Small manufacturers, design offices and technical colleges need large plastic prototypes, patterns and fixtures. Filament for parts of this size is expensive and slow to lay down. They need a large 3D printer that works directly from ordinary plastic pellets. It stands open on a bench in a supervised indoor workshop, and one trained person runs it for jobs that last a day or more.

Dealers sell it ready to run, and the users maintain it themselves. Wearing and clogging parts must therefore come out with hand tools. It is a middle-priced product: cost matters, but not above print quality or electrical safety.

One switch must cut all motion and heat. Metal covers and parts that a mains fault could reach must be earthed. A processor fault must not let the melt heaters run away.

The maker has a general machine and sheet-metal shop with an assembly floor. Ordinary suppliers provide castings, forgings, mouldings, extrusions, printed parts, heat treatment, finishes, motion components and electronics.

| Need | Target or limit |
|---|---|
| Yearly volume | 300 |
| Printed part | 500 × 500 × 500 mm, up to 10 kg |
| Pellets | up to 5 mm; 2 kg on board |
| Melt output | 0.5 kg/h |
| Melt temperature at the outlet | up to 450 °C |
| Print surface | up to 150 °C, reached within 30 min |
| Speed | 100 mm/s level, 10 mm/s vertical |
| Space swept in use, without mains lead | 900 wide × 1,450 deep × 1,700 mm high |
| Mass, empty | 50 kg, for two people to lift |
| Supply | 230 V single phase through a C13 lead; 1,350 W |
| Room air | 10 to 35 °C |

# The design

## What the pellets and the 500 mm cube demand

Three load cases set the sizes:

- **A full bed.** The moving bed weighs about 10.5 kg. With a 10 kg print, 20.5 kg must reverse at 100 mm/s.
- **A full hopper.** Head, beam, hopper and 2 kg of pellets come to about 10 kg, or 98 N to lift.
- **Melt pressure.** I allow 10 MPa. On a 16.1 mm bore that is 10 × π × 16.1²/4 = 2.0 kN, pushing the screw up and the barrel down.

## Who moves, and where the pellets ride

| Choice | Taken | Rejected, and why |
|---|---|---|
| Fore-and-aft motion | Bed on two rails | A travelling gantry would spare the drive the print's weight, but needs long guides beside or above it. The depth limit leaves room for a moving bed. |
| Hopper | On the beam | On the head, it would about double the 2.4 kg head. On the frame, the hose would have to take up 503 mm of lift as well, and its slack would sag and hold pellets. |
| Lift | Two 2 mm lead screws | Belts would drop the beam at power-off unless braked. |
| Melting screw | 16 mm | A 5.2 mm channel for 5 mm pellets would leave a 12 mm screw a core of only 1.6 mm. |

With the hopper on the beam, the hose only follows X. At the far right it falls 404 mm over 283 mm sideways, about 55° on average; flow round its bends is to be tested. The elbow and throat keep the 25 mm bore at 45°. The price is height: the lid rises to 1,514 mm.

## Moving 20 kg with one small motor

Two size 15 rails, 266 mm apart, carry the bed. One cross shaft drives two 10 mm belts, so both sides pull together. A 20-tooth pulley has a 6.37 mm pitch radius.

| Axis | Motor gives | Demand |
|---|---|---|
| Y | 0.65 N m / 6.37 mm = 102 N; rated 50 N | With 10 N allowed for friction, 40 / 20.5 = 2 m/s² |
| X | 0.55 N m / 6.37 mm = 86 N; rated 43 N | 2.4 kg head plus hose drag |
| Z | 260 N rated at an 8 mm screw; by the threads' mean diameters, at least 260 × 7 / 9 = 202 N at each of the 10 mm ones fitted | About 60 N on the nearer screw |
| Extruder | 3.2 N m rated, 6.5 N m peak | Pumping, shear and pellet friction; to be tested |

At 2 m/s² the bed reaches full speed in 2.5 mm. Its centre stays between the front and rear legs throughout.

X and Z run on V wheels in profile grooves, with eccentrics to remove play. The beam's load hangs forward of the lead nuts, at about 11 N m. Rollers on the crossbar hold the hopper posts back. At full height they sit 106 mm above the middle of the Z wheels, so they share at most about 100 N.

With the beam up, 684 mm of lead screw is in compression. Taking a 5.5 mm root and pinned ends, an 8 mm screw would buckle near 190 N, three times its 60 N share. A jammed beam could still bow it, because the motor can push up to 520 N. The screws are therefore 10 mm ones of the same lead, whose 7.5 mm root buckles near 190 × (7.5 / 5.5)⁴ = 657 N. Their ends are turned down to 8 mm for the couplings and top bearings.

## Melt below, cool pellets above

The screw's round channel is 5.2 mm deep at the feed and 2.4 mm at the tip. At 60 rpm the tip section moves roughly 14 mm² × 50 mm/s / 2 = 350 mm³/s, about 1.2 kg/h before back-flow. The screw is only 98 mm long, six diameters, so melting may limit output first.

Thrust passes from screw to coupling, to a 6202 bearing, and into a plate held by four M4 screws. The gearbox shaft slides in the coupling and takes no thrust. A deep-groove bearing normally takes half its static rating axially, here about 1.9 kN. The 2.0 kN case is slightly over, so continuous pressure should stay below about 9 MPa, but nothing in the model limits it. A bearing rated for more thrust, such as a 7202 angular-contact one of the same size, must be worked out.

The barrel's neck is 14 mm long with a 0.8 mm wall. Its 42 mm² carries 2.0 kN at 48 MPa; full melt pressure there would put 10 × 8.05 / 0.8 = 100 MPa round the wall. I estimate that neck and screw together leak 0.11 W/K, or 33 W with the upper zone at 360 °C. Two 1.3 K/W heat sinks in parallel raise the throat 22 K, to about 57 °C in 35 °C air.

## A hot bed that can grow

The 520 mm plate is fixed at its middle and stands on six springs. A 130 K rise lengthens it by 1.6 mm. Hand wheels level it. A 1,000 W mains mat heats it, with felt beneath. A magnet holds the removable steel sheet.

## Making 300 a year

| Pieces | Material | Process and what it asks |
|---|---|---|
| Frame, uprights, beam | 6063 | Sawn profile; square ends, tapped ports |
| Posts, motor and angle brackets | S235, 3.04 mm | Laser and brake; bends of one thickness radius |
| Tray, lids, covers | DC01, 1.21 mm | Laser, with folds where needed; bare earth points |
| Bed plate, carriage, head plate | 6061 | Laser from flat plate |
| Throat, bearing blocks | 6061 | Milling; bearing seats bored |
| Screw, barrel, nozzle | 420 stainless | Turning, ball-milling of the screw's channel, then hardening |
| Coupling | 42CrMo4 | Turning; ground journal |
| Ducts, elbow, small housings | PA12 | Powder printing; no tools for complex shapes |
| Hopper and lid | ABS | Moulding; even walls and draft |

Motors, rails, wheels, belts, bearings, heaters, supply and fans are bought.

## Keeping mains off the head

Mains reaches only the tray and the bed mat. The mat's sheathed cord runs in a drag chain. Beam and head carry 24 V or less through a hanging trunk cable and a head cable beside the hose. A latching trip cuts both melt heaters without the processor, and a 75 °C cut-out on the throat guards each heater against a stopped fan.

## Building it, and getting the screw out

Base and electronics come first, then the Y drive, bed and uprights. The beam, with its posts and head, is lowered onto the uprights before the crossbar closes the top; hopper and hose follow. Each lead screw is pressed into its top bearing on the bench, so the press force cannot buckle its free length.

For service, the barrel drops off four screws while the throat stays on the head. The screw lifts out upward once the geared motor is off.

## Check against the brief

| Target | Verdict |
|---|---|
| 500 mm cube | Met: travels 521, 543 and 503 mm; only 3 mm spare at one Y edge, and the nozzle's lowest point is 0.2 mm above the sheet, so the low stops, which slide in the uprights' grooves, must be set to the bed at assembly |
| 10 kg print at 100 mm/s; 10 mm/s lift | Forces suffice for the bed at 2 m/s², and for the lift with 202 N rated for 60 N. On X the head takes 5 N of the rated 43 N, but the hose's drag is to be measured. Lift and print quality to be tested |
| 5 mm pellets, 2 kg | Size and amount met: 5.2 mm channel; about 4 litres, 2.4 kg at 0.6 kg/l. Flow through the hose to be tested |
| 0.5 kg/h | To be tested |
| 450 °C melt | Not shown: the lower zone is rated at just 450 °C, with nothing over for the drop to the nozzle's tip. That drop is to be measured, and a higher-rated heater chosen if it needs one |
| 150 °C bed in 30 min | Missed: the magnet is at its limit, and past it once the surface above it reaches 150 °C, so one with a higher rating must be found, probably at a higher price. Heating takes about 12 min without losses; to be tested |
| Swept space | Met without the hopper's loader called for below: 787 × 1,283 × 1,514 mm, drag chain included |
| 50 kg | 42 kg estimated, without loader and contactor; to be weighed |
| 1,350 W | Mat, melt heaters and fans take 1,171 W, leaving 179 W for motors, electronics and losses, the hopper's loader not counted; to be measured |
| 35 °C air | Throat about 57 °C; to be tested |
| One switch | Met, at the mains inlet: its two poles lie ahead of both the 24 V supply and the bed mat |
| Earthing | Leads fitted. Tray, frame, bed plate, lids and front panel have their own. The carriage and its chain arm carry the mains cord and would otherwise rely on its sheath, so a lead from the bed plate's earth stud ends on a screw through both, with a toothed washer on bare metal at each end. Continuity there and across the frame's anodised joints to be tested |
| Heater fault | Independent trip fitted; to be tested |
| Hand-tool service | Met for nozzle, barrel and screw; the endless Y motor belt needs the Y drive taken out |
| Middle price at 300 a year | Not costed; to be done before release |

Some weak spots remain. There is no emergency stop at the front. A latching button beside the screen must drop a contactor in the tray that cuts motion and heat; room for the contactor is to be worked out. The steppers cannot detect lost steps, so encoders or re-homing during a print must be worked out. The hopper is awkward to refill late in a tall print. With the lid 1.5 m above the bench, that means climbing beside a hot, moving machine, so a suction loader must fill it from the floor; its price, its power, its weight on the beam and its height, for which the limit leaves 186 mm above the lid, are to be worked out. The emergency stop, the loader, the better magnet, the stronger thrust bearing, the guard against lost steps and a plug of the screen's own are not in the model below yet, and all six hold up its release. The screen's plug also fits a motor socket, so it needs checking before first power-up; as users could still mix them up in service, plug and socket must be changed for a kind that fits nowhere else.

design.py (build123d, millimetres) builds the pieces and their assembly, and ends with product, the parts list, where each made piece names the folder of its shop programs. Its other words: bodies: what moves as one, the first standing still; joins: how the copies of a body hold; joints: a tree, each at 0 in the pose drawn; stops: copies that meet at the end of a range; couples: gears, screws, belts and cables; cables: drawn only; order: each copy with the way it comes from, and how far; show: about six seconds of the product at work; beside: lies by the product; slings: cloth or cord fast to two bodies; bends: pressed aside as the other moves; carries: the load of its use; yearly: how many are made in a year; spec: the ratings, loads, sizes and flows of such a product; drives: what moves each axis; tools: tool points with their payload. Part 1 of 5:

FILE: design.py
"""Pellet-fed 3D printer with a moving bed, 500 x 500 x 500 build volume."""
import math
from contextlib import contextmanager
from functools import cache

from build123d import *


# ---- Stock and standard faces
THIN, MEDIUM, THICK, PLATE, SLAB = 1.21, 1.9, 3.04, 4.76, 6.35  # sheet and plate gauges
GRID, BORE_PORT, PORT_TAP = 20, 4.2, 14  # 20 series profile, ports tapped M5
SLOT_MOUTH, SLOT_LIP, SLOT_ROOM, SLOT_WALL, SLOT_DEEP, SLOT_VEE, WEB = 6.2, 1.8, 11, 3.5, 6.1, 1.5, 1.6
SINK_D, SINK_DEEP = 9, 6.5  # counterbore for an M5 cap screw in a profile
PITCH = {2: 0.4, 3: 0.5, 4: 0.7, 5: 0.8, 8: 1.25}
CLEAR = {2: 2.4, 3: 3.4, 4: 4.5, 5: 5.5}
PILOT = 2.3  # for 2.9 thread-forming screws
INSERT_LONG, LOCK_WASHER_T, PLAIN_WASHER_T, LARGE_WASHER_T, TAG_T, NUT_T = 8, 0.5, 0.8, 1, 0.8, 3.2  # M4 heat-set insert, washers, ring tag and nut
NEMA, NEMA_HOLES, NEMA_TAP, NEMA_PILOT, NEMA_BOSS, NEMA_SHAFT, NEMA_FLAT, NEMA_CAP = 42.3, 31, 4.5, 22, 2, 24, 18, 8  # NEMA 17
BELT_R, BELT_BACK, BELT_LAND, TEETH = 20 / math.pi, 0.38, 0.25, 20  # GT2, 20 teeth: 40 mm a turn
WHEEL_R, WHEEL_HUB, WHEEL_OFF, ECCENTRIC, ECCENTRIC_BOSS = 12, 11, 10, 0.6, 7.2  # V wheel, its axis 10 off the profile
SWITCH_HOLES, SWITCH_T, SWITCH_TIP, SWITCH_FOOT, SWITCH_WASHER = 9.5, 6.4, 10.4, 20, 1  # subminiature lever switch
SWITCH_PRESSED = 8.7  # its lever at the axis's stop: it switches at 9.1 and may go down to 8.3
FAN_HOLES, TRAY_FAN_HOLES, BLOWER_HOLES = 32, 50, 34
SMALL_BEARING, THRUST_BEARING, ROLLER, Z_THRUST = (8, 12, 3.5), (15, 35, 11), (4, 13, 5), (5, 12, 4)  # MR128, 6202, 624, F5-12M
SMALL_SEAT, SHAFT_WAY, SPACER_BORE, LEAD_IN = SMALL_BEARING[1] - 0.015, 10.5, 5.2, 0.4
GLANDS = {16: (19, 22, 5, 7, 23, 8), 20: (25, 26, 6, 8, 27, 13)}  # by thread: spanner, lock nut's spanner and height, thread, height, bore
P_CLIP_T, P_CLIP_OUT, CUT_OUT_HOLES, CUT_OUT_EAR = 1.2, 8, 24, 0.7  # nylon P-clip; half-inch disc thermostat

X_RANGE, Y_RANGE, Z_RANGE = (-4, 517), (-3, 540), (-138, 365)

# ---- Base
FRAME_X, BASE_TOP, BASE_FRONT, BASE_REAR = 290, 95, -455, 290
BASE_LOW, BASE_MID, HALF_WIDTH, SPAN = BASE_TOP - 40, BASE_TOP - 20, FRAME_X + 20, 2 * FRAME_X - 40
CROSS_YS = (BASE_FRONT + 10, -15)
REAR_Y = BASE_REAR - 20
PORT_YS = (*CROSS_YS, REAR_Y - 10, REAR_Y + 10)
UPRIGHT_YS = (10, 30)
LEG_X, LEG_YS, LEG_D, FOOT_H, FOOT_SEAT = FRAME_X - 10, (-410, 230), 25, 15, 5
TRAY_Z, TRAY_TOP, TRAY_REAR = 18, 94, -2
FLOOR = TRAY_Z + THIN
NOSE_OUT, NOSE_IN, NOSE_DEEP, PANEL_ZS = 170, 100, 27, (FLOOR + 0.6, BASE_TOP - 0.2)
TRAY_SCREW_YS, PANEL_SCREW_X = (-425, -230, -30), 220
LID_SCREW_YS, LID_INNER_X, LID_CENTRE_X = (-425, -295, -165, -35), 190, 90
SUPPLY_AT, SUPPLY_HOLES, RELAY_AT, RELAY_HOLES, EARTH_AT = (-120, -330), (150, 50), (-170, -150), 47.6, (-235, -130)
BOARD_AT, BOARD_SIZE, BOARD_HOLES, BOARD_LIFT, BOARD_T = (120, -200), (170, 110), (160, 100), 8, 1.6
TRAY_FAN_AT, INLET_Y, INLET_Z, INLET_CUT = (120, -350), -66, 39.5, (47.5, 27.5)  # IEC C14 with switch and fuse
GROMMET_HOLE, GROMMET_Z, WALL_PLUG_AT = 16, 38, (-365, 340)
REAR_GLANDS, REAR_GROMMET_XS, SCREEN_GLAND_Y = ((-250, 20), (-220, 16), (-192, 16)), (-165, 10, 240), -200  # trunk, bed's earth and thermistor, bed's mains
CARD_Y, CARD_HOLES, CARD_SLOT = -262, 36, (26, 4)
FRAME_EARTH_X, COVER_EARTH_AT, LID_STUD, PANEL_STUD_Z = -150, (40, -405), (200, -390), 80  # earth studs
DRIVER_XS, DRIVER_Y, DRIVER, DRIVER_ROWS, PIN_STRIP = (-46, -24, -2, 24, 50), 19, (20.3, 15.2), 12.7, 2.5  # plug-in stepper drivers, from the board's middle
DRIVER_FAN_X, DRIVER_FAN_UP, FAN_BRACKET, FAN_FOOT_SCREWS = 240, 36, (66, 68, 20), (12, 20)
PROP_X, PROP_LONG, BOARD_RESTS = 90, 35, ((-5, 39), (-30, 1), (36, 1), (-5, -40))

# ---- Y axis
RAIL_X, Y_FRONT, RAIL_Z = 133, -510, BASE_TOP + 20
STOP_LONG, RAIL_H, RAIL_SINK, BLOCK_LONG, BLOCK_HOLES, BLOCK_H = 10, 15, 5.3, 61.4, 26, 28  # profile rail 15
RAIL_ENDS = (Y_FRONT + STOP_LONG, BASE_REAR - STOP_LONG)
RAIL_SCREW_YS = range(-480, 241, 60)
Y_BEAM_DOWN, Y_BEAM_ACROSS = PORT_YS[:3], (Y_FRONT + 10, Y_FRONT + 30, REAR_Y + 10)
BLOCK_YS = (RAIL_ENDS[0] + BLOCK_LONG / 2 - Y_RANGE[0], RAIL_ENDS[1] - BLOCK_LONG / 2 - Y_RANGE[1])
CARRIAGE_Z = RAIL_Z + BLOCK_H
BELT_X, IDLER_Y, Y_SHAFT_Z, Y_SHAFT_LONG, Y_SHAFT_FLAT = 68, Y_FRONT + 20, CARRIAGE_Z - SLAB - BELT_R - BELT_BACK, 166, 0.5
AXLE_H = Y_SHAFT_Z - RAIL_Z
PEDESTAL_X, PEDESTAL = 55, (30, 25, 10)
Y_MOTOR_X, Y_MOTOR_BELT_X, Y_MOTOR_BACK, Y_MOTOR_DROP, Y_FOOT_XS = -15, -35, 48, 14, (0, 20)
Y_MOTOR_Y, Y_MOTOR_Z = REAR_Y - Y_MOTOR_BACK, Y_SHAFT_Z - Y_MOTOR_DROP
ANGLE_WIDE, ANGLE_REACH, ANGLE_SLOT, IDLER_HUB, DRAW_PLATE = 39, 18, 6, 13.6, (20, 42)
Y_SWITCH_X, Y_SWITCH_Y = -100, REAR_Y + 10 - SWITCH_FOOT

# ---- Bed
BED, BED_Y, BED_SINK, SPRING_PITCH, SPACER_H = 520, -350, 9.2, 190, 30
SPRING_D, SPRING_WIRE, SPRING_COILS, SPRING_FREE, HAND_WHEEL = 10, 1.6, 8, 33, (50, 10)  # 87 N each as fitted
SPRING_FITTED = SPACER_H - NUT_T - LARGE_WASHER_T
BED_Z = CARRIAGE_Z + PLATE + SPACER_H
MAGNET_T, SHEET_T, HEATER_T, FELT_T, MAT, MAT_CORNER = 1.5, 0.76, 1.5, 6, 490, 3
TAB_X, TAB_ROOT, TAB_TIP, TAB_OUT = 193, 62, 34, 18
CARRIAGE_HALF, TONGUE_HALF, TONGUE_Y = 225, 139, -242
CLAMP_Y, CLAMP_HOLES, CLAMP, FLAG_D, FLAG_LONG = -30, 18, (30, 42), 7, 20
CAP_GROOVE, CAP_GROOVES, BELT_PITCH = (13, 1.2, 0.8), 20, 2  # for the teeth of a 10 mm GT2 belt
FLAG_AT = (Y_SWITCH_X - 7, Y_SWITCH_Y - SWITCH_PRESSED - FLAG_D / 2 - BED_Y - Y_RANGE[1])
HANDLE_HOLES, HANDLE_Y, HANDLE_T = 56, -230, 6
CLIP_LEG, CLIP_HOLE = 18, 12
CHAIN_X, CHAIN_W, CHAIN_H, CHAIN_PITCH, CHAIN_START, CHAIN_LOOP_Y = -212, 24, 15, 20, 25, 305
ARM_YS, ARM_CLIP, BED_EARTH_AT = (165, 190), (0, 310), (-160, (BED + MAT) / 4)
BED_CORD, BED_EARTH_D, BED_SENSOR_D, BED_CLIP_D = 6.5, 3, 3.5, 6  # one clip squeezes the mains cord by 0.5, the other the two thin leads
CHAIN_TOP, CHAIN_LOW = CARRIAGE_Z + PLATE + SLAB + CHAIN_H / 2, BASE_LOW - CHAIN_H / 2

# ---- Gantry and Z axis
UPRIGHT_LONG = 770
BAR_LOW = BASE_TOP + UPRIGHT_LONG
BAR_TOP = BAR_LOW + 40
LEAD_X, LEAD_Y, LEAD_LONG, LEAD, Z_MOTOR_Z, Z_BRACKET_ZS = FRAME_X - 10, 65, 750, 2, 145, (16, 36)
LEAD_D, LEAD_ENDS = 10, (12.5, 17)  # lengths turned down for the coupling and the top bearing
ROD_D, ROD_TAP, ROD_FOOT_Y, EYE_T, EYE_OUT, EYE_LONG = 14.287, 20, 185, 7, 24, 40  # 9/16 inch bar
GUIDE_XS, GUIDE_H, GUIDE_FRONT, GUIDE_SCREW_X, ROLLER_OFF, ROLLER_TAP = (228, 268), 15, -17, 248, 3, 12
STEADY, COLLAR_R, COLLAR_H = (23, 75, 8), 6, 7

# ---- Beam, posts and hopper
BEAM_Z, BEAM_HALF, POST_GAP = 436, 325, 3
POST_Y = -POST_GAP - THICK
BEAM_Y = POST_Y - THICK - 10
BELT_Z = BEAM_Z + 10
POST_IN, POST_OUT, POST_TOP, POST_LOW, POST_FLANGE = 270, 316, 1119, 394, 13  # POST_OUT: where the flange's bend starts
Z_WHEELS = ((FRAME_X + 20 + WHEEL_OFF, 479), (FRAME_X + 20 + WHEEL_OFF, 404), (FRAME_X - 20 - WHEEL_OFF, 441.5))
SHORT_SPACER = POST_GAP + UPRIGHT_YS[0] - WHEEL_HUB / 2
NUT_PLATE_Y, NUT_PLATE_ZS, NUT_HOLES = 43, (396, 487), 14
LONG_SPACER = NUT_PLATE_Y - UPRIGHT_YS[0] - WHEEL_HUB / 2
BEAM_SCREWS = [(x, BEAM_Z + dz) for x in (238, 317) for dz in (-10, 10)]  # their heads pass on either side of the upright
VENT_FROM, VENT_RUN, VENT_W, VENT_STEP, VENT_GROUP, VENT_GROUPS = (285, 1068), (23, -22), 4.5, 11, 52, 11
TOP_SCREWS = ((305, 1109), (286, 1086))
TOP_BAR_LOW, TOP_BAR_CROWN, TOP_BAR_FLAT = 1075, 1134, 110
CLIP_X, CLIP_ZS, BAR_CLIP, CLIP_REACH = -312, (593, 801, 1009), (-179, 1112), 16
X_MOTOR_X, COVER_SCREWS = -355, ((-25.5, 2), (14, -36))
BOX_XS, BOX_ZS, BOX_DEEP, BOX_INSET, BOX_SLOT, SOCKET_D, PLUG_LONG = (-382, -326.5), (470, 525), 28, 5, 1.2, 28, 50
BOX_AT = (sum(BOX_XS) / 2, sum(BOX_ZS) / 2)
BOX_SIZE, BOX_SCREW_ZS = (BOX_XS[1] - BOX_XS[0], BOX_ZS[1] - BOX_ZS[0]), (485, 501, 517)
TRUNK_AT, X_LEAD_AT = (BOX_AT[0], 503.5), (X_MOTOR_X, 479.5)  # the trunk's socket and the X motor's way into the box
TENSIONER_LONG, IDLER_OUT, FORK, FORK_GAP, FORK_FROM, FORK_ROOT = 56, 24, (29, 20, 18.4), 9.6, -7, 11
HOPPER_Y, HOPPER_Z, HOPPER_R, HOPPER_H, HOPPER_WALL, HOPPER_FOOT = -110, 963, 98, 183, 3, 50
HOPPER_WAIST, HOPPER_KNEE, HOPPER_OUTLET = (97, 122), (81, 52), 20
HOPPER_SCREWS = [(x, z) for x in (-28, 28) for z in (1087, 1117)]
LID_R, LID_H = 102.5, 24
SPOUT_EARS, SPOUT_END, SPOUT_LEAN = 30, (-23, -59), 24
HOSE_D, HOSE_BORE, HOSE_RIB, SOCKET_DEEP = 30, 25, 6.5, 15

# ---- Head
HEAD_X, HEAD_HALF, HEAD_LOW, HEAD_H, HEAD_CORNER, STRIP_HALF, COVER_STEP = -257, 63, 334, 198, 11, 22, (42, 3)
HEAD_PLATE_Y = BEAM_Y - WHEEL_HUB / 2 - SHORT_SPACER
THROAT_W = 56
HEAD_Y = HEAD_PLATE_Y - THICK - THROAT_W / 2
FACE_Y = HEAD_Y - THROAT_W / 2
HEAD_PLATE_HALF, HEAD_PLATE_ZS, X_WHEEL_X = 61, (340, 531), 49
THROAT_Z, THROAT_H, GEARBOX_LONG, GEARBOX_TAP, GEARBOX_SHAFT, GEARBOX_PLATE = 400, 62, 34, 6, 16, (47.5, 55.5)
THROAT_TOP = THROAT_Z + THROAT_H
BEARING_Z, GEARBOX_Z = THROAT_TOP - THRUST_BEARING[2], THROAT_TOP + PLATE
CHUTE_Z, CHUTE_SLOPE, CHUTE_DEEP = 440.5, 45, 42  # the pellets' way keeps the hose's bore; its middle on the throat's front
COUPLING_WAY, HEADS_ROOM = (22, 19.5), (6.5, 3.5)
SMALL_TAP, BACK_TAP, LONG_TAP, PILLAR_TAP, PILLAR_D = 6, 8, 9, 8, 7.938  # 5/16 inch bar
TIE_SCREWS, THROAT_BACK = (39, 47), ((22, 414), (22, 446))
FLANGE_SCREWS, FLANGE_D, FLANGE_T, FLANGE_SEAT = 29, 50, 4, 2
COOLER, COOLER_BASE, COOLER_AT, CUT_OUT_Z = (40, 20), 4, (-1.5, 421), 452  # heat sink and fan on each flank of the throat
SHIELD_XS, SHIELD_WIDE = (10.5, 22), 44
STRIP_SCREW_X, STRIP_TOP, STRIP_SCREW_ZS, COVER_SCREW_X, PILLAR_Z = 17.5, 413, (338.5, 409), 28, 502
ELBOW_SCREWS, ELBOW_FLANGE, ELBOW_TOP, ELBOW_OUT, ELBOW_T = ((17, 421), (18.7, 446)), 474, 500, 36, 3
ELBOW_W, ELBOW_SOCKET, ELBOW_FACET = 31, 36, (421, 460)
BARREL_D, BARREL_BORE, BARREL_LOW, BARREL_NECK, NECK_Z, NECK_FILLET, BARREL_CONE, THROAT_BORE = 24, 16.1, 333, 17.7, 384, 1.5, 345, 16.5
SCREW_D, SCREW_LEAD, CHANNEL_D, FEED_DEEP, METER_DEEP = 16, 12, 9.525, 5.2, 2.4  # round channel of a 3/8 inch ball mill: pellets to 5 mm, compression 2.3 to 1
SCREW_TIP, TAPER_ZS, RUN_OUT_ZS, STUB_D, STUB_LONG, FLAT_DEEP = BARREL_CONE, (354, 372), (429, 435), 8, 7, 1  # full depth until a turn inside the upper heater
COUPLING_D, COUPLING_HEAD, COUPLING_SCREW, JOURNAL_D = 20, 8, 4, THRUST_BEARING[0] + 0.01  # journal m5
SHOULDER_Z, COUPLING_LONG = BEARING_Z - COUPLING_HEAD, COUPLING_HEAD + THRUST_BEARING[2]
NOZZLE_Z, NOZZLE_HEX, NOZZLE_THREAD, NOZZLE_BORE, ORIFICE, NOZZLE_CONE = 323, 10, 8, 4, 1, 4
HEATER_ZS, HEATER_H = (339, 363), 20
DUCT_Z, BLOWER_X, BLOWER_Z, DUCT_SCREWS = 331, 46, 366, ((35, 354), (35, 378))
DIAL_AT, DIAL_R, DIAL_TICKS = (-43, 511), (13, 17), 11
ANCHOR_SCREWS, ANCHOR_HALF, ANCHOR_BACK, ANCHOR_TOP, ANCHOR_FOOT, ANCHOR_SLOT, ANCHOR_TEETH = (9, 465), 14, 4, 470, 5.4, 3.6, 6
X_SWITCH_AT = (BOX_XS[1] + SWITCH_PRESSED - HEAD_X - X_RANGE[0], 512)
PROBE_BODY, PROBE_PIN, PROBE_HOLES, PROBE_T = 25.5, 5.5, 12, 5  # body below its screws; the pin as stowed, which drops 6 to probe
PROBE_AT = (50, NOZZLE_Z + 8.5 + PROBE_BODY)  # the body ends 8.5 above the nozzle, so the pin stands 3 above it or 3 below
HEAD_CABLE, GRIP_TAB, GRIP_Z = 12, (-21, 4, 562), 555  # the head cable's clip and the tab that carries it
HEAD_BOARD_Z, HEAD_BOARD, HEAD_BOARD_HOLES, HEAD_BOARD_LIFT = 502, (68, 56), (28, 16), 5
LEAD_HOLES, LEAD_HOLE_D = ((-49, 487), (49, 487), (30, 393)), 12

# ---- Screen
SCREEN_AT, SCREEN_TILT, CASE, CASE_BEVEL, CASE_CORNER, DISPLAY, GLASS = (358, -372, 106), 24, (84, 150, 16), 5, 9, (57, 98), (70, 122, 1.2)
GRIP_WIDE, GRIP_GROOVE, GRIP_BEVEL = 48, (3, 4), 8
BACK_T, CASE_SCREWS, BRACKET_SCREW_YS = 2, (56, 116), (-345, -305)

# ---- Sockets on the two boards, from each board's middle
BOARD_PORTS = {"trunk": (-48, 46), "z left": (-12, 48), "z switch": (3, 48), "y motor": (20, 48), "y switch": (35, 48), "z right": (52, 48),
               "supply": (-77, -30), "relay": (-79, 18), "bed sensor": (-79, 28), "fan": (-10, -48), "driver fan": (-21, -48), "screen": (78, -32)}
HEAD_PORTS = {"cable": (0, 20), "motor": (-26, 22), "switch": (28, 20), "dial": (30, -4.5), "probe": (-30, -3), "heater": (27.5, 9.5), "blower": (30, -13.3), "fan": (30, -20.5)}  # the last three on both sides
FUSE_AT, CARD_PORT, SOCKET_PEGS = (-58, -37), (60, -46.5), ((11.35, 21.7), (29.2, 9.5))

UP, DOWN, LEFT, RIGHT, FRONT, BACK = (0, 0, 1), (0, 0, -1), (-1, 0, 0), (1, 0, 0), (0, -1, 0), (0, 1, 0)
SIDES = (-1, 1)
ON_BASE, FROM_EDGE = (Align.CENTER, Align.CENTER, Align.MIN), (Align.CENTER, Align.MIN)


# ================================================================ features that many pieces share
def at(point, z_dir=UP, x_dir=None):
    return Plane(point, x_dir or (BACK if abs(z_dir[0]) > 0.9 else RIGHT), z_dir).location


def square(across, along=None):
    return [(sx * across / 2, sy * (along or across) / 2) for sx in SIDES for sy in SIDES]


def pair(x, y):
    return [(-x, y), (x, y)]


def holes(d, points):
    """Round holes in the sketch that is being drawn."""
    with Locations(*points):
        Circle(d / 2, mode=Mode.SUBTRACT)


def bore(d, depth, places):
    """Flat-bottomed holes, each going down from its place."""
    add([place * Solid.make_cylinder(d / 2, depth, Plane.XY.offset(-depth)) for place in places], mode=Mode.SUBTRACT)


def tapped(d, depth, places):
    """Blind metric threads, drilled three pitches deeper."""
    bore(d, depth, places)
    bore(round(d - PITCH[d], 1), depth + 3 * PITCH[d], places)


def seat(d, depth, place):
    """A bearing's seat with its lead-in."""
    add(place * turned((0, 0), (d / 2 + LEAD_IN, 0), (d / 2, -LEAD_IN), (d / 2, -depth), (0, -depth)), mode=Mode.SUBTRACT)


def fold(origin, toward, inside, width, t, angle=90):
    """Adds a bend of radius t at an edge of a sheet; gives the plane of the leg that follows."""
    edge = Plane(origin, Vector(toward).cross(Vector(inside)), inside)
    hinge = Axis(edge.from_local_coords((0, 0, math.copysign(1.5 * t, angle) + t / 2)), edge.x_dir * math.copysign(1, angle))
    section = Face(Wire.make_polygon([edge.from_local_coords((x * width / 2, 0, z * t)) for x, z in ((-1, 0), (1, 0), (1, 1), (-1, 1))]))
    add(Solid.revolve(section, abs(angle), hinge))
    return Plane(Vertex(edge.origin).rotate(hinge, abs(angle)).center(), edge.x_dir, edge.z_dir.rotate(Axis((0, 0, 0), hinge.direction), abs(angle)))


def turned(*outline):
    """A body of revolution about z from (radius, z) corners."""
    with BuildPart() as body:
        with BuildSketch(Plane.XZ):
            Polygon(*outline, align=None)
        revolve(axis=Axis.Z)
    return body.part


def sleeve(outside, inside, length, edge=0.3):
    r, b = outside / 2, inside / 2
    return turned((b, 0), (r - edge, 0), (r, edge), (r, length - edge), (r - edge, length), (b, length))


def cells(width):
    return [(k + 0.5) * GRID - width / 2 for k in range(width // GRID)]


@cache
def profile(width, height, running=False):
    """Section of a 20 series profile. One that wheels run on has V grooves and a smooth front."""
    mouth, room, edge = SLOT_MOUTH / 2, SLOT_ROOM / 2, SLOT_VEE if running else 0.3
    floor = room - SLOT_DEEP + SLOT_WALL
    chamber = [(room, -SLOT_LIP), (room, -SLOT_WALL), (floor, -SLOT_DEEP)]
    opening = [(mouth + edge, 0), (mouth, -edge), (mouth, -SLOT_LIP)]
    rib, core = GRID / 2 - room - WEB, SLOT_DEEP
    with BuildSketch() as section:
        RectangleRounded(width, height, 1.5)
        for turn, across, out in ((0, width, height), (90, height, width), (180, width, height), (270, height, width)):
            half = chamber if running and turn == 180 else opening + chamber
            with Locations(*[Rot(0, 0, turn) * Pos(u, out / 2) for u in cells(across)]):
                Polygon(*[(-x, y) for x, y in half], *half[::-1], align=None, mode=Mode.SUBTRACT)
            if across > GRID:
                hollow = [(rib, -SLOT_LIP), (rib, core - GRID / 2), (core, rib - GRID / 2), (core, -out / 2)]
                with Locations(Rot(0, 0, turn) * Pos(0, out / 2)):
                    Polygon(*[(-x, y) for x, y in hollow], *hollow[::-1], align=None, mode=Mode.SUBTRACT)
        holes(BORE_PORT, ports(width, height))
    return section.sketch


def ports(width, height):
    return [(x, y) for x in cells(width) for y in cells(height)]


def member(width, height, length, running=False, ends=(), through=(), sunk=(), studs=()):
    """A length of profile along z: M5 in the ports at ends, cross holes, counterbored cross holes, and holes for earth studs."""
    with BuildPart() as bar:
        extrude(profile(width, height, running), amount=length)
        if ends:
            bore(5, PORT_TAP, [at(*end) for end in ends])
        for point, way in [*through, *sunk]:
            bore(CLEAR[5], width if way[0] else height, [at(point, way)])
        for point, way in studs:  # through the flat between two slots, which is left bare round them
            bore(CLEAR[4], height, [at(point, way)])
        if sunk:
            bore(SINK_D, SINK_DEEP, [at(*hole) for hole in sunk])
    return bar.part


def both_ends(width, height, length):
    return [((x, y, z), way) for x, y in ports(width, height) for z, way in ((0, DOWN), (length, UP))]


Y_PIECE_LONG = 2 * RAIL_X - GRID
MEMBERS = {  # a hole that is counterbored from both ends lets one piece serve the left and the right
    "side": dict(width=40, height=40, length=BASE_REAR - BASE_FRONT,
                 sunk=[((20, v, y - BASE_FRONT), RIGHT) for v in cells(40) for y in PORT_YS]
                 + [((x, s * 20, y - BASE_FRONT), (0, s, 0)) for s in SIDES for x in cells(40) for y in UPRIGHT_YS]),
    "rear": dict(width=40, height=40, length=SPAN, ends=both_ends(40, 40, SPAN)),
    "cross": dict(width=40, height=20, length=SPAN, ends=both_ends(40, 20, SPAN), studs=[((0, 10, SPAN / 2 + FRAME_EARTH_X), BACK)]),
    "y beam": dict(width=20, height=20, length=BASE_REAR - Y_FRONT,
                   sunk=[((0, 10, y - Y_FRONT), BACK) for y in Y_BEAM_DOWN] + [((s * 10, 0, y - Y_FRONT), (s, 0, 0)) for s in SIDES for y in Y_BEAM_ACROSS]),
    "y piece": dict(width=40, height=20, length=Y_PIECE_LONG, ends=both_ends(40, 20, Y_PIECE_LONG)),
    "upright": dict(width=40, height=40, length=UPRIGHT_LONG, running=True, ends=both_ends(40, 40, UPRIGHT_LONG)),
    "crossbar": dict(width=40, height=40, length=2 * HALF_WIDTH, running=True,
                     through=[((-20, v, HALF_WIDTH + s * LEAD_X), LEFT) for v in cells(40) for s in SIDES],
                     sunk=[((-20, v, HALF_WIDTH + s * (FRAME_X + 10)), LEFT) for v in cells(40) for s in SIDES]),
    "x beam": dict(width=40, height=20, length=2 * BEAM_HALF, running=True, ends=[((-10, 0, 2 * BEAM_HALF), UP)]),
}


# ================================================================ base
def make_side_member():
    return member(**MEMBERS["side"])


def make_rear_member():
    return member(**MEMBERS["rear"])


def make_cross_member():
    return member(**MEMBERS["cross"])


def make_leg():
    return sleeve(LEG_D, CLEAR[5], BASE_LOW - FOOT_H, 0.5)


def nose(y):
    """The plan of the base's front, from right to left."""
    return [(NOSE_OUT, y), (NOSE_IN, y - NOSE_DEEP), (-NOSE_IN, y - NOSE_DEEP), (-NOSE_OUT, y)]


FAN_BRACKET_AT = Pos(DRIVER_FAN_X, BOARD_AT[1] + DRIVER_Y, FLOOR)
FAN_FOOT = [(FAN_FOOT_SCREWS[0], s * FAN_FOOT_SCREWS[1]) for s in SIDES]


def make_tray():
    front, rear, half = BASE_FRONT - THIN, TRAY_REAR - 2 * THIN, HALF_WIDTH - THIN
    length, lift, back = rear - front, TRAY_Z + 2 * THIN, 2 * (HALF_WIDTH - 3)
    with BuildPart() as tray:
        with BuildSketch():
            Polygon((half, front), (half, rear), (-half, rear), (-half, front), *nose(front)[::-1], align=None)
            holes(LEG_D + 2, [(s * LEG_X, LEG_YS[0]) for s in SIDES])
            with Locations(SUPPLY_AT):
                holes(CLEAR[4], square(*SUPPLY_HOLES))
            with Locations(RELAY_AT):
                holes(CLEAR[4], [(s * RELAY_HOLES / 2, 0) for s in SIDES])
            holes(CLEAR[4], [EARTH_AT, COVER_EARTH_AT, *pair(PROP_X, CROSS_YS[0])])
            with Locations(tuple(FAN_BRACKET_AT.position)[:2]):
                holes(CLEAR[4], FAN_FOOT)
            with Locations(BOARD_AT):
                holes(CLEAR[3], square(*BOARD_HOLES))
            with Locations(TRAY_FAN_AT):
                holes(CLEAR[4], square(TRAY_FAN_HOLES))
                with GridLocations(1, 6, 1, 7):
                    SlotOverall(42, 3.5, mode=Mode.SUBTRACT)
        extrude(amount=THIN)
        for s in SIDES:
            wall = fold((s * half, front + length / 2, 0), (s, 0, 0), UP, length, THIN)
            spot = lambda y, z: (-s * (y - front - length / 2), z - lift)
            with BuildSketch(wall):
                Rectangle(length, TRAY_TOP - lift, align=FROM_EDGE)
                holes(CLEAR[4], [spot(y, BASE_MID - 10) for y in TRAY_SCREW_YS + (BRACKET_SCREW_YS if s > 0 else ())])
                if s > 0:
                    holes(16.2, [spot(SCREEN_GLAND_Y, GROMMET_Z)])
                    with Locations(spot(CARD_Y, GROMMET_Z)):
                        RectangleRounded(*CARD_SLOT, 1, mode=Mode.SUBTRACT)
                        holes(CLEAR[3], pair(CARD_HOLES / 2, 0))
                else:
                    with Locations(spot(INLET_Y, INLET_Z)):
                        RectangleRounded(*INLET_CUT, 1, mode=Mode.SUBTRACT)
            extrude(amount=THIN)
        with BuildSketch(fold((0, rear, 0), BACK, UP, back, THIN)):
            Rectangle(back, BASE_LOW - 0.5 - lift, align=FROM_EDGE)
            holes(GROMMET_HOLE, [(x, GROMMET_Z - lift) for x in REAR_GROMMET_XS])
            for x, d in REAR_GLANDS:
                holes(d + 0.2, [(x, GROMMET_Z - lift)])
            with Locations((-100, GROMMET_Z - lift), (120, GROMMET_Z - lift)):  # air outlets
                with GridLocations(8, 1, 14, 1):
                    SlotOverall(20, 4, rotation=90, mode=Mode.SUBTRACT)
        extrude(amount=THIN)
    return tray.part


def make_fan_bracket():
    """Stands a fan at the end of the row of stepper drivers; the fan lies on the face x = 0."""
    wide, high, foot = FAN_BRACKET
    with BuildPart() as bracket:
        with BuildSketch() as plan:
            with Locations((2 * THIN, 0)):
                Rectangle(foot - 2 * THIN, wide, align=(Align.MIN, Align.CENTER))
            fillet(plan.vertices().group_by(Axis.X)[-1], 3)
            holes(CLEAR[4], FAN_FOOT)
        extrude(amount=THIN)
        with BuildSketch(fold((2 * THIN, 0, 0), LEFT, UP, wide, THIN)) as leg:
            Rectangle(wide, high - 2 * THIN, align=FROM_EDGE)
            fillet(leg.vertices().group_by(Axis.Y)[-1], 3)
            with Locations((0, DRIVER_FAN_UP - 2 * THIN)):
                Circle(TRAY_FAN_HOLES / 2 + 3, mode=Mode.SUBTRACT)
                holes(CLEAR[4], square(TRAY_FAN_HOLES))
        extrude(amount=THIN)
    return bracket.part


def make_front_panel():
    height, slant = PANEL_ZS[1] - PANEL_ZS[0], math.degrees(math.atan2(NOSE_DEEP, NOSE_OUT - NOSE_IN))
    half_tan = math.tan(math.radians(slant / 2))
    with BuildPart() as panel:
        with BuildSketch():
            Rectangle(2 * (NOSE_IN - 2 * THIN * half_tan), height)
            holes(CLEAR[4], [(0, sum(PANEL_ZS) / 2 - PANEL_STUD_Z)])  # earth stud
        extrude(amount=THIN)
        for s in SIDES:
            cheek = fold((s * (NOSE_IN - 2 * THIN * half_tan), 0, 0), (s, 0, 0), UP, height, THIN, slant)
            run = math.hypot(NOSE_DEEP, NOSE_OUT - NOSE_IN) - 3 * THIN * half_tan
            with BuildSketch(cheek):
                Rectangle(height, run, align=FROM_EDGE)
            extrude(amount=THIN)
            wing = fold(cheek.from_local_coords((0, run)), cheek.y_dir, cheek.z_dir, height, THIN, -slant)
            start = abs(wing.origin.X)
            with BuildSketch(wing):
                Rectangle(height, HALF_WIDTH - 0.3 - start, align=FROM_EDGE)
                holes(CLEAR[4], [(s * (z - sum(PANEL_ZS) / 2), PANEL_SCREW_X - start) for z in (BASE_MID - 10, BASE_MID + 10)])
            extrude(amount=THIN)
    return panel.part


def nose_at(x):
    return BASE_FRONT - THIN - NOSE_DEEP * (NOSE_OUT - x) / (NOSE_OUT - NOSE_IN)


def make_side_lid():
    inner, outer, front = RAIL_X + 10.3, HALF_WIDTH + THIN, BASE_FRONT - THIN
    with BuildPart() as lid:
        with BuildSketch():
            Polygon((inner, nose_at(inner)), (NOSE_OUT, front), (outer, front), (outer, -0.5), (inner, -0.5), align=None)
            holes(CLEAR[4], [(FRAME_X + 10, y) for y in LID_SCREW_YS] + [(LID_INNER_X, y) for y in CROSS_YS] + [LID_STUD])
        extrude(amount=THIN / 2, both=True)
    return lid.part


def make_centre_lid():
    half, front = RAIL_X - 10.3, IDLER_Y + 20.3
    with BuildPart() as lid:
        with BuildSketch():
            Polygon((half, front), (half, -0.5), (-half, -0.5), (-half, front), align=None)
            holes(CLEAR[4], [(s * LID_CENTRE_X, y) for s in SIDES for y in CROSS_YS] + [(0, LID_STUD[1])])
        extrude(amount=THIN)
    return lid.part


def circuit_board(size, screws, peg_d, pegs):
    with BuildPart() as board:
        with BuildSketch():
            RectangleRounded(*size, 2)
            holes(3.2, square(*screws))
            holes(peg_d, pegs)
        extrude(amount=BOARD_T)
    return board.part


def make_controller_board():
    return circuit_board(BOARD_SIZE, BOARD_HOLES, 2.4, [FUSE_AT])


# ================================================================ Y axis and bed
def make_y_beam():
    return member(**MEMBERS["y beam"])


def make_y_cross_piece():
    return member(**MEMBERS["y piece"])


def make_rail_stop():
    with BuildPart() as stop:
        Box(GRID, STOP_LONG, RAIL_H, align=ON_BASE)
        fillet(stop.edges().filter_by(Axis.Y).group_by(Axis.Z)[-1], 3)
        Hole(CLEAR[4] / 2)
    return stop.part


def make_bearing_block():
    wide, high, thick = PEDESTAL
    with BuildPart() as block:
        with BuildSketch():
            with Locations((0, -AXLE_H)):
                Rectangle(wide, high, align=FROM_EDGE)
        extrude(amount=-thick)
        seat(SMALL_SEAT, SMALL_BEARING[2], Pos())
        bore(SHAFT_WAY, thick, [Pos()])
        bore(CLEAR[4], high, [at((x, high - AXLE_H, -thick / 2), BACK) for x in cells(40)])
    return block.part


def nema_holes(centre=(0, 0)):
    with Locations(centre):
        Circle(NEMA_PILOT / 2 + 0.25, mode=Mode.SUBTRACT)
        holes(CLEAR[3], square(NEMA_HOLES))


def make_y_motor_bracket():
    """Web about the motor's axis, x toward the rear; the foot's slots tension the short belt."""
    shelf, start, end, half = RAIL_Z - Y_MOTOR_Z + 2 * THICK, Y_MOTOR_BACK - 18, Y_MOTOR_BACK + 18, 22
    with BuildPart() as bracket:
        with BuildSketch() as web:
            Polygon((-half, -half), (half + 2, -half), (half + 2, shelf), (end, shelf), (end, shelf + 9), (start + 8, half), (-half, half), align=None)
            fillet(web.vertices().group_by(Axis.X)[0], 3)
            with Locations((Y_MOTOR_BACK, Y_MOTOR_DROP - 5.3)):  # the cross shaft's way
                RectangleRounded(14, 20, 4, align=FROM_EDGE, mode=Mode.SUBTRACT)
            nema_holes()
        extrude(amount=THICK)
        with BuildSketch(fold((Y_MOTOR_BACK, shelf, 0), FRONT, UP, end - start, THICK)):
            Rectangle(end - start, Y_FOOT_XS[1] - Y_MOTOR_X + 8, align=FROM_EDGE)
            with Locations(*[(-10, x - Y_MOTOR_X - THICK) for x in Y_FOOT_XS]):
                SlotCenterToCenter(3, CLEAR[4], mode=Mode.SUBTRACT)
        extrude(amount=THICK)
    return bracket.part


def make_angle_bracket():
    """Carries a bed idler or a tie rod's eye on the face x = 0; its slots let the belt be tensioned or the gantry squared."""
    with BuildPart() as bracket:
        with BuildSketch() as foot:
            with Locations((-2 * THICK, 0)):
                Rectangle(ANGLE_REACH + 2, ANGLE_WIDE, align=(Align.MAX, Align.CENTER))
            fillet(foot.vertices().group_by(Axis.X)[0], 3)
            with Locations(*[(-ANGLE_REACH, y) for y in cells(40)]):
                SlotCenterToCenter(ANGLE_SLOT, CLEAR[5], rotation=90, mode=Mode.SUBTRACT)
        extrude(amount=THICK)
        with BuildSketch(fold((-2 * THICK, 0, 0), RIGHT, UP, ANGLE_WIDE, THICK)) as leg:
            Rectangle(ANGLE_WIDE, AXLE_H + 2, align=FROM_EDGE)
            chamfer(leg.vertices().group_by(Axis.Y)[-1], 8)
            holes(CLEAR[5], [(0, AXLE_H - 2 * THICK)])
        extrude(amount=THICK)
    return bracket.part


def make_draw_plate():
    """Stands on the front of the Y frame; the nut of an eye bolt bears on it and draws a bed idler forward. Origin at its screw."""
    with BuildPart() as plate:
        with BuildSketch():
            with Locations((0, 1 - GRID / 2)):
                RectangleRounded(*DRAW_PLATE, 3, align=FROM_EDGE)
            holes(CLEAR[5], [(0, 0), (0, GRID / 2 + AXLE_H)])
        extrude(amount=THICK)
    return plate.part


def make_switch_plate():
    with BuildPart() as plate:
        with BuildSketch():
            with Locations((0, -SWITCH_FOOT - 8)):
                RectangleRounded(20, SWITCH_FOOT + 13, 2, align=FROM_EDGE)
            holes(2, [(s * SWITCH_HOLES / 2, 0) for s in SIDES])
            with Locations((0, -SWITCH_FOOT)):  # sets the switching point
                SlotCenterToCenter(3, CLEAR[4], rotation=90, mode=Mode.SUBTRACT)
        extrude(amount=THICK)
    return plate.part


# The bed is fast at its middle and stands on six springs, which let it grow as it warms. Their screws are locked to the plate, and hand wheels under the carriage level it.
SPRINGS = [(s * SPRING_PITCH, j * SPRING_PITCH) for s in SIDES for j in (-1, 0, 1)]
BED_POSTS = [(0, 0), *SPRINGS]
BLOCK_SCREWS = [(s * RAIL_X + dx, y - BED_Y + dy) for s in SIDES for y in BLOCK_YS for dx, dy in square(BLOCK_HOLES)]
CLAMP_SCREWS = [(s * BELT_X + k * CLAMP_HOLES / 2, CLAMP_Y) for s in SIDES for k in SIDES]
HANDLE_SCREWS = [(s * HANDLE_HOLES / 2, HANDLE_Y) for s in SIDES]


def make_carriage():
    half, edge = CARRIAGE_HALF, SPRING_PITCH + 14
    with BuildPart() as carriage:
        with BuildSketch() as plan:
            side = [(TONGUE_HALF, TONGUE_Y), (TONGUE_HALF, -edge), (half, -edge), (half, edge)]
            Polygon(*side, *[(-x, y) for x, y in side[::-1]], align=None)
            fillet(plan.vertices(), 4)
            with Locations(*[(s * 55, -115) for s in SIDES]):  # windows
                RectangleRounded(80, 110, 10, mode=Mode.SUBTRACT)
            with Locations(*[(s * 95, 130) for s in SIDES]):
                RectangleRounded(150, 80, 10, mode=Mode.SUBTRACT)
            holes(CLEAR[4], BLOCK_SCREWS + SPRINGS + [(CHAIN_X, ARM_YS[0])])  # the last for the earth screw
            holes(CLEAR[3], CLAMP_SCREWS)
            holes(4, HANDLE_SCREWS + [(0, 0), FLAG_AT, (CHAIN_X, ARM_YS[1])])
        extrude(amount=PLATE)
    return carriage.part


def belt_plate(thickness, hole):
    with BuildPart() as plate:
        with BuildSketch():
            RectangleRounded(*CLAMP, 3)
            holes(hole, pair(CLAMP_HOLES / 2, 0))
        extrude(amount=thickness)
    return plate.part


def make_belt_pad():
    return belt_plate(SLAB, CLEAR[3])


def make_belt_cap():  # takes ten teeth of each end of a bed belt, and is drawn up against the pad from above
    long, wide, deep = CAP_GROOVE
    with BuildPart() as cap:
        add(belt_plate(PLATE, 3))
        with BuildSketch(Plane.XY.offset(PLATE)):
            with GridLocations(1, BELT_PITCH, 1, CAP_GROOVES):
                SlotOverall(long, wide)
        extrude(amount=-deep, mode=Mode.SUBTRACT)
    return cap.part


def make_bed_spacer():
    return sleeve(9, CLEAR[4], SPACER_H)


def make_bed_spring():
    return ring(SPRING_D, SPRING_D - 2 * SPRING_WIRE, SPRING_FITTED)


CLIP_SCREWS = [(point, way) for s in SIDES for point, way in (((s * BED / 2, BED / 2 - CLIP_HOLE, PLATE / 2), (s, 0, 0)), ((s * (BED / 2 - CLIP_HOLE), BED / 2, PLATE / 2), BACK))]


def make_bed_plate():
    with BuildPart() as bed:
        with BuildSketch():
            RectangleRounded(BED, BED, 3)
        extrude(amount=PLATE)
        with Locations(*[(x, y, PLATE) for x, y in [*BED_POSTS, BED_EARTH_AT]]):
            CounterSinkHole(CLEAR[4] / 2, BED_SINK / 2, counter_sink_angle=90)
        tapped(3, 6, [at(*screw) for screw in CLIP_SCREWS])
    return bed.part


def mat(size, thickness, hole, points=BED_POSTS):
    with BuildPart() as layer:
        with BuildSketch():
            RectangleRounded(size, size, MAT_CORNER)
            holes(hole, points)
        extrude(amount=thickness)
    return layer.part


def make_bed_felt():
    return mat(MAT, FELT_T, 14)


def make_build_sheet():
    half = BED / 2 - 0.3
    with BuildPart() as sheet:
        with BuildSketch() as plan:
            tab = [(TAB_X - TAB_ROOT / 2, -half), (TAB_X - TAB_TIP / 2, -half - TAB_OUT), (TAB_X + TAB_TIP / 2, -half - TAB_OUT), (TAB_X + TAB_ROOT / 2, -half), (half, -half), (half, half)]
            Polygon(*tab, *[(-x, y) for x, y in tab[::-1]], align=None)
            fillet(plan.vertices(), 4)
            holes(4, [(s * TAB_X, -half - TAB_OUT / 2) for s in SIDES])
        extrude(amount=SHEET_T)
    return sheet.part


def make_corner_clip():
    """Stands round a rear corner of the bed and locates the build sheet."""
    high, leg = PLATE + MAGNET_T + SHEET_T + 1, CLIP_LEG - THIN
    with BuildPart() as clip:
        first = Plane((-THIN, THIN, high / 2 - 1), DOWN, FRONT)
        second = fold(first.origin, RIGHT, FRONT, high, THIN)
        for plane, way in ((first, -1), (second, 1)):
            with BuildSketch(plane):
                with Locations((0, way * leg / 2)):
                    Rectangle(high, leg)
                holes(CLEAR[3], [(high / 2 - 1 - PLATE / 2, way * (CLIP_HOLE - THIN))])
            extrude(amount=THIN)
    return clip.part


def make_handle():
    """Origin between its two screws."""
    with BuildPart() as handle:
        with BuildSketch() as plan:
            with BuildLine():
                Polyline((-53, -54), (-65, -33), (-62, -26), (-42, -26), (-42, 10), (42, 10), (42, -26), (62, -26), (65, -33), (53, -54))
                ThreePointArc((53, -54), (0, -60), (-53, -54))
            make_face()
            fillet(plan.vertices(), 3)
            with Locations((0, -38)):
                Ellipse(36, 11, mode=Mode.SUBTRACT)
        extrude(amount=HANDLE_T)
        chamfer(handle.edges().group_by(Axis.Z)[-1], 1)
        bore(CLEAR[4], HANDLE_T, [Pos(s * HANDLE_HOLES / 2, 0, HANDLE_T) for s in SIDES])
    return handle.part


CHAIN_SCREW_Y = CHAIN_START - 20


def make_chain_arm():
    start, end = ARM_YS[0] - 9, CHAIN_START - BED_Y
    with BuildPart() as arm:
        with BuildSketch():
            with Locations((0, start)):
                RectangleRounded(CHAIN_W, end - start, 3, align=FROM_EDGE)
            holes(CLEAR[4], [(0, y) for y in ARM_YS])
            holes(4, [(0, CHAIN_SCREW_Y - BED_Y), ARM_CLIP])
        extrude(amount=SLAB)
    return arm.part


# ================================================================ gantry
def make_upright():
    return member(**MEMBERS["upright"])


def make_crossbar():
    return member(**MEMBERS["crossbar"])


def make_z_motor_bracket():
    edge = 40 - LEAD_Y + 2 * THICK
    with BuildPart() as bracket:
        with BuildSketch() as shelf:
            with Locations((0, edge)):
                Rectangle(42, 21 - edge, align=FROM_EDGE)
            fillet(shelf.vertices().group_by(Axis.Y)[-1], 3)
            Circle(NEMA_PILOT / 2 + 0.25, mode=Mode.SUBTRACT)
        extrude(amount=THICK)
        bore(CLEAR[3], THICK, [Pos(x, y, THICK) for x, y in square(NEMA_HOLES)])
        with BuildSketch(fold((0, edge, 0), FRONT, UP, 42, THICK)):
            half = [(21, 0), (21, 10), (8, Z_BRACKET_ZS[1] + 4)]
            Polygon(*half, *[(-x, y) for x, y in half[::-1]], align=None)
            holes(CLEAR[4], [(0, z - 2 * THICK) for z in Z_BRACKET_ZS])
        extrude(amount=THICK)
    return bracket.part


def make_screw_steady():
    wide, long, thick = STEADY
    with BuildPart() as steady:
        with BuildSketch():
            with Locations((0, 1 - LEAD_Y)):
                RectangleRounded(wide, long, 4, align=FROM_EDGE)
            holes(CLEAR[5], [(0, y - LEAD_Y) for y in UPRIGHT_YS])
            Circle(SHAFT_WAY / 2, mode=Mode.SUBTRACT)
        extrude(amount=-thick)
        seat(SMALL_SEAT, SMALL_BEARING[2], Pos())
    return steady.part


ROLLER_Y = POST_Y - ROLLER[1] / 2

def make_post_guide():
    """Lies on the crossbar and carries the roller that keeps a hopper post from leaning forward."""
    half = (GUIDE_XS[1] - GUIDE_XS[0]) / 2
    with BuildPart() as guide:
        with BuildSketch():
            with Locations((0, GUIDE_FRONT)):
                RectangleRounded(2 * half, 40 - GUIDE_FRONT, 1.5, align=FROM_EDGE)
            holes(CLEAR[5], [(0, y) for y in UPRIGHT_YS])
        extrude(amount=GUIDE_H / 2, both=True)
        tapped(4, ROLLER_TAP, [at((half, ROLLER_Y, 0), RIGHT)])
    return guide.part


ROD_X = FRAME_X - 10 + ANGLE_REACH + EYE_T / 2
ROD_FOOT, ROD_HEAD = Vector(0, ROD_FOOT_Y, BASE_TOP + AXLE_H), Vector(0, 40 + AXLE_H, BAR_LOW + 20)
ROD_LONG = round((ROD_HEAD - ROD_FOOT).length - 2 * EYE_OUT)


def make_tie_rod():
    with BuildPart() as rod:
        Cylinder(ROD_D / 2, ROD_LONG, align=ON_BASE)
        tapped(5, ROD_TAP, [at((0, 0, 0), DOWN), Pos(0, 0, ROD_LONG)])
    return rod.part


# ================================================================ beam, posts and hopper
def make_x_beam():
    return member(**MEMBERS["x beam"])


BOX_SCREWS = [p for z in BOX_SCREW_ZS for p in pair(BOX_SIZE[0] / 2 - BOX_INSET, z - BOX_AT[1])]


def post(side):
    """End plate of the beam, drawn out upward and flanged to carry the hopper. x and y are the machine's x and z."""
    flip = lambda points: [(side * x, z) for x, z in points]
    wing = [(325, POST_LOW), (333, 402), (333, 482), (POST_OUT, 496)] if side > 0 else [(345, POST_LOW), (385, 430), (385, BOX_ZS[1]), (POST_OUT, BOX_ZS[1])]
    outline = flip([(253, POST_LOW), *wing, (POST_OUT, POST_TOP), (301, POST_TOP), (POST_IN, 1089), (POST_IN, 490), (225, 455), (225, 420)])
    root = wing[-1][1] + 4
    tilt = math.degrees(math.atan2(VENT_RUN[1], side * VENT_RUN[0]))
    vents = [(VENT_FROM[0] + VENT_RUN[0] / 2, VENT_FROM[1] + VENT_RUN[1] / 2 - g * VENT_GROUP - k * VENT_STEP) for g in range(VENT_GROUPS) for k in range(3)]
    with BuildPart() as plate:
        with BuildSketch() as face:
            Polygon(*outline[::side], align=None)
            fillet(face.vertices().filter_by(lambda v: abs(abs(v.X) - POST_OUT) > 0.1), 2)
            with Locations(*flip(vents)):
                SlotCenterToCenter(math.hypot(*VENT_RUN), VENT_W, rotation=tilt, mode=Mode.SUBTRACT)
            holes(CLEAR[5], flip([*Z_WHEELS[:2], *BEAM_SCREWS]))
            holes(ECCENTRIC_BOSS, flip([(Z_WHEELS[2][0], Z_WHEELS[2][1] + ECCENTRIC)]))
            holes(CLEAR[4], flip(TOP_SCREWS))
            if side < 0:
                nema_holes((X_MOTOR_X, BELT_Z))
                holes(CLEAR[3], [(X_MOTOR_X + x, BELT_Z + z) for x, z in COVER_SCREWS])
                holes(3, [(CLIP_X, z) for z in CLIP_ZS] + [(BOX_AT[0] + x, BOX_AT[1] + z) for x, z in BOX_SCREWS])
                holes(SOCKET_D + 0.4, [TRUNK_AT])
                holes(LEAD_HOLE_D, [X_LEAD_AT])
        extrude(amount=THICK)
        with BuildSketch(fold((side * POST_OUT, (root + POST_TOP) / 2, THICK), (side, 0, 0), DOWN, POST_TOP - root, THICK)) as flange:
            Rectangle(POST_TOP - root, POST_FLANGE, align=FROM_EDGE)
            fillet(flange.vertices().group_by(Axis.Y)[-1], 4)
        extrude(amount=THICK)
    return plate.part


def make_left_post():
    return post(-1)


def make_right_post():
    return post(1)


def make_beam_packer():  # gives the inner wheel's bolt head room behind the beam
    (near, _), _, (far, _), _ = BEAM_SCREWS
    with BuildPart() as packer:
        with BuildSketch():
            with Locations(((near + far) / 2, 0)):
                RectangleRounded(far - near + 14, 36, 3)
            holes(CLEAR[5], [(x, z - BEAM_Z) for x, z in BEAM_SCREWS])
            with Locations((Z_WHEELS[2][0], 0)):
                SlotOverall(24, 12, rotation=90, mode=Mode.SUBTRACT)
        extrude(amount=THICK / 2, both=True)
    return packer.part


def nut_plate(side):
    """Rear plate of a Z carriage, with the tab that rests on the lead nut. x and y are the machine's x and z."""
    low, high = NUT_PLATE_ZS
    flip = lambda points: [(side * x, z) for x, z in points]
    with BuildPart() as plate:
        with BuildSketch():
            Polygon(*flip([(268, low), (328, low), (328, high), (LEAD_X - 12, high), (251, 452), (251, 430)])[::side], align=None)
            holes(CLEAR[5], flip(Z_WHEELS[:2]))
            holes(6.6, flip(Z_WHEELS[2:]))
            holes(11, flip(BEAM_SCREWS[2:]))  # the way to the beam's screws
        extrude(amount=-THICK)
        with BuildSketch(fold((side * LEAD_X, high, 0), BACK, DOWN, 24, THICK)) as tab:
            centre = LEAD_Y - NUT_PLATE_Y - 2 * THICK
            Rectangle(24, centre + 13, align=FROM_EDGE)
            fillet(tab.vertices().group_by(Axis.Y)[-1], 4)
            holes(13.4, [(0, centre)])
            holes(3, [(x, centre + y) for x, y in square(NUT_HOLES)])
        extrude(amount=THICK)
    return plate.part


def make_left_nut_plate():
    return nut_plate(-1)


def make_right_nut_plate():
    return nut_plate(1)


def make_wheel_spacer():
    return sleeve(8.5, SPACER_BORE, SHORT_SPACER)


def make_long_spacer():
    return sleeve(8.5, SPACER_BORE, LONG_SPACER)


def make_top_bar():
    half = [(POST_OUT - 0.5, TOP_BAR_LOW), (POST_OUT - 0.5, POST_TOP), (TOP_BAR_FLAT, TOP_BAR_CROWN)]
    with BuildPart() as bar:
        with BuildSketch() as face:
            Polygon(*half, *[(-x, z) for x, z in half[::-1]], align=None)
            fillet(face.vertices().filter_by(lambda v: abs(v.X) > TOP_BAR_FLAT), 2)
            holes(CLEAR[4], [(s * x, z) for s in SIDES for x, z in TOP_SCREWS] + HOPPER_SCREWS)
            holes(3, [BAR_CLIP])
        extrude(amount=THICK)
    return bar.part


def faceted(outline, crown, straight, deep):
    """A prism along z whose last part is bevelled from outline to crown."""
    with BuildPart() as body:
        with BuildSketch():
            Polygon(*outline, align=None)
        extrude(amount=straight)
        for z, corners in ((straight, outline), (deep, crown)):
            with BuildSketch(Plane.XY.offset(z)):
                Polygon(*corners, align=None)
        loft(ruled=True)
    return body.part


def make_pulley_cover():
    """About the X motor's axis, z forward from the post. Its lip is the head's left stop."""
    end, lip, straight, deep, wall = -BEAM_HALF - X_MOTOR_X - 0.5, HEAD_X - HEAD_PLATE_HALF + X_RANGE[0] - X_MOTOR_X, 22, 29, 2.4
    outline = [(-32, 1), (-25, -18), (12, -52), (22, -52), (end, -45), (end, 22), (-19, 22)]
    crown = [(-29, 1), (-23, -16), (13, -49), (21, -49), (end, -43), (end, 9), (-18, 20)]
    with BuildPart() as cover:
        add(faceted(outline, crown, straight, deep))
        with Locations((end, 0, deep)):
            Box(lip - end, 18, 5.7, align=(Align.MIN, Align.CENTER, Align.MAX))
        for corners, room in ((outline, straight - 1), (crown, deep - wall)):
            with BuildSketch():
                Polygon(*corners, align=None)
                offset(amount=-wall, kind=Kind.INTERSECTION)
                holes(8, COVER_SCREWS)
            extrude(amount=room, mode=Mode.SUBTRACT)
        Box(end, 18, 19, align=(Align.MIN, Align.CENTER, Align.MIN), mode=Mode.SUBTRACT)
        bore(PILOT, 9, [at((x, y, 0), DOWN) for x, y in COVER_SCREWS])
    return cover.part


def make_junction_box():
    """Its side presses the X switch; slots set the switching point."""
    with BuildPart() as box:
        with BuildSketch():
            RectangleRounded(*BOX_SIZE, 2)
        extrude(amount=BOX_DEEP)
        chamfer(box.edges().group_by(Axis.Z)[-1], 1)
        with BuildSketch():
            Rectangle(BOX_SIZE[0] - 4.8, BOX_SIZE[1] - 4.8)
            holes(8.5, BOX_SCREWS)
        extrude(amount=BOX_DEEP - 2.4, mode=Mode.SUBTRACT)
        for d, depth in ((CLEAR[3], BOX_DEEP), (6, 1)):
            with BuildSketch(Plane.XY.offset(BOX_DEEP)):
                with Locations(*BOX_SCREWS):
                    SlotCenterToCenter(BOX_SLOT, d)
            extrude(amount=-depth, mode=Mode.SUBTRACT)
        with Locations((0, BOX_SIZE[1] / 2, 0)):  # the head cable's way out
            Box(16, 8, 23, align=ON_BASE, mode=Mode.SUBTRACT)
    return box.part


def make_tensioner():
    """About the beam's upper port, x outward, z forward. Its nose is the head's right stop."""
    long, nose_long = TENSIONER_LONG, BEAM_HALF - HEAD_X - HEAD_PLATE_HALF - X_RANGE[1]
    outline = [(0, -17), (49, -23), (long, -16), (long, 18), (8, 17), (0, 17)]
    crown = [(0, -15), (48, -21), (long - 1, -15), (long - 1, 14), (8, 9), (0, 2)]
    with BuildPart() as case:
        with Locations((0, 0, -12)):
            add(faceted(outline, crown, 22.5, 28))
        with BuildSketch(Plane.XY.offset(10.2)):
            Polygon((-nose_long, 0), (-nose_long, -6), (0, -14), (0, 2), align=None)
        extrude(amount=5.8)
        with Locations((5, 0, FORK[1] / 2 + 0.3)):
            Box(long - 9, FORK[2] + 0.6, 25, align=(Align.MIN, Align.CENTER, Align.MAX), mode=Mode.SUBTRACT)
        with Locations(*[(0, s * BELT_R, 0) for s in SIDES]):
            Box(12, 2.6, 8, mode=Mode.SUBTRACT)
        bore(CLEAR[5], long, [at((long, 0, 0), RIGHT)])
    return case.part


def make_idler_fork():  # about the idler's axle
    long, wide, high = FORK
    with BuildPart() as fork:
        with Locations((FORK_FROM, 0, 0)):
            Box(long, wide, high, align=(Align.MIN, Align.CENTER, Align.CENTER))
        with BuildSketch(Plane.XY.offset(-high / 2)) as gap:
            with Locations((FORK_ROOT, 0)):
                Rectangle(long, FORK_GAP, align=(Align.MAX, Align.CENTER))
            fillet(gap.vertices().group_by(Axis.X)[-1], 3.5)
        extrude(amount=high, mode=Mode.SUBTRACT)
        bore(5, wide, [at((0, wide / 2, 0), BACK)])
        bore(SPACER_BORE, wide / 2, [at((0, wide / 2, 0), BACK)])
        bore(4, long - FORK_ROOT, [at((FORK_FROM + long, 0, 0), RIGHT)])
    return fork.part


def hopper_body(inset):
    """The hopper's outside, or a face so far inside it. The upper wall has a degree of draft."""
    (knee_r, knee_z), (waist_r, waist_z) = HOPPER_KNEE, HOPPER_WAIST
    top, waist, knee = (HOPPER_R - inset, HOPPER_H), (waist_r - inset, waist_z), (knee_r - 0.9 * inset, knee_z + 0.44 * inset)
    with BuildPart() as body:
        with BuildSketch(Plane.XZ) as half:
            with BuildLine():
                Polyline(waist, top, (0, HOPPER_H), (0, inset), (HOPPER_FOOT - 0.57 * inset, inset), knee)
                TangentArc(waist, knee, tangent=Vector(waist) - Vector(top))
            make_face()
            fillet(half.vertices().group_by(Axis.Y)[0].sort_by(Axis.X)[-1], 4.5 - inset)
        revolve(axis=Axis.Z)
    return body.part


HOPPER_BOSSES = [at((x, -POST_GAP - HOPPER_Y, z - HOPPER_Z), BACK) for x, z in HOPPER_SCREWS]
SPOUT_SCREWS = [(0, s * SPOUT_EARS) for s in SIDES]


def make_hopper():
    with BuildPart() as hopper:
        add(hopper_body(0))
        add([boss * turned((0, 0), (4.7, 0), (5.1, -18), (0, -18)) for boss in HOPPER_BOSSES])  # for the top bar's screws
        add(hopper_body(HOPPER_WALL), mode=Mode.SUBTRACT)
        add(turned((0, 0), (HOPPER_OUTLET, 0), (HOPPER_OUTLET + 0.5, HOPPER_WALL), (0, HOPPER_WALL)), mode=Mode.SUBTRACT)
        add([Pos(screw) * turned((0, 1), (3.4, 1), (3.1, 10), (0, 10)) for screw in SPOUT_SCREWS])
        bore(5, 11, HOPPER_BOSSES)
        bore(PILOT, 8, [at(screw, DOWN) for screw in SPOUT_SCREWS])
    return hopper.part


def make_hopper_lid():
    low = HOPPER_WALL - LID_H
    with BuildPart() as lid:
        with BuildSketch(Plane.XZ) as half:
            Polygon((0, 0), (HOPPER_R + 1.2, 0), (HOPPER_R + 1.6, low), (LID_R, low), (LID_R - 0.4, HOPPER_WALL), (0, HOPPER_WALL), align=None)
            fillet(half.vertices().group_by(Axis.Y)[-1].sort_by(Axis.X)[-1], 2)
            fillet(half.vertices().group_by(Axis.Y)[1].sort_by(Axis.X)[-1], 1)
        revolve(axis=Axis.Z)
    return lid.part


LUG_OUT, LUG_Z, LUG_HALF, NUT_TRAP = HOSE_D / 2 + 6.5, -7, 6, 2.5


def nut_trap(mouth):
    return mouth * at((LUG_OUT, LUG_HALF - NUT_TRAP, LUG_Z), BACK, UP)
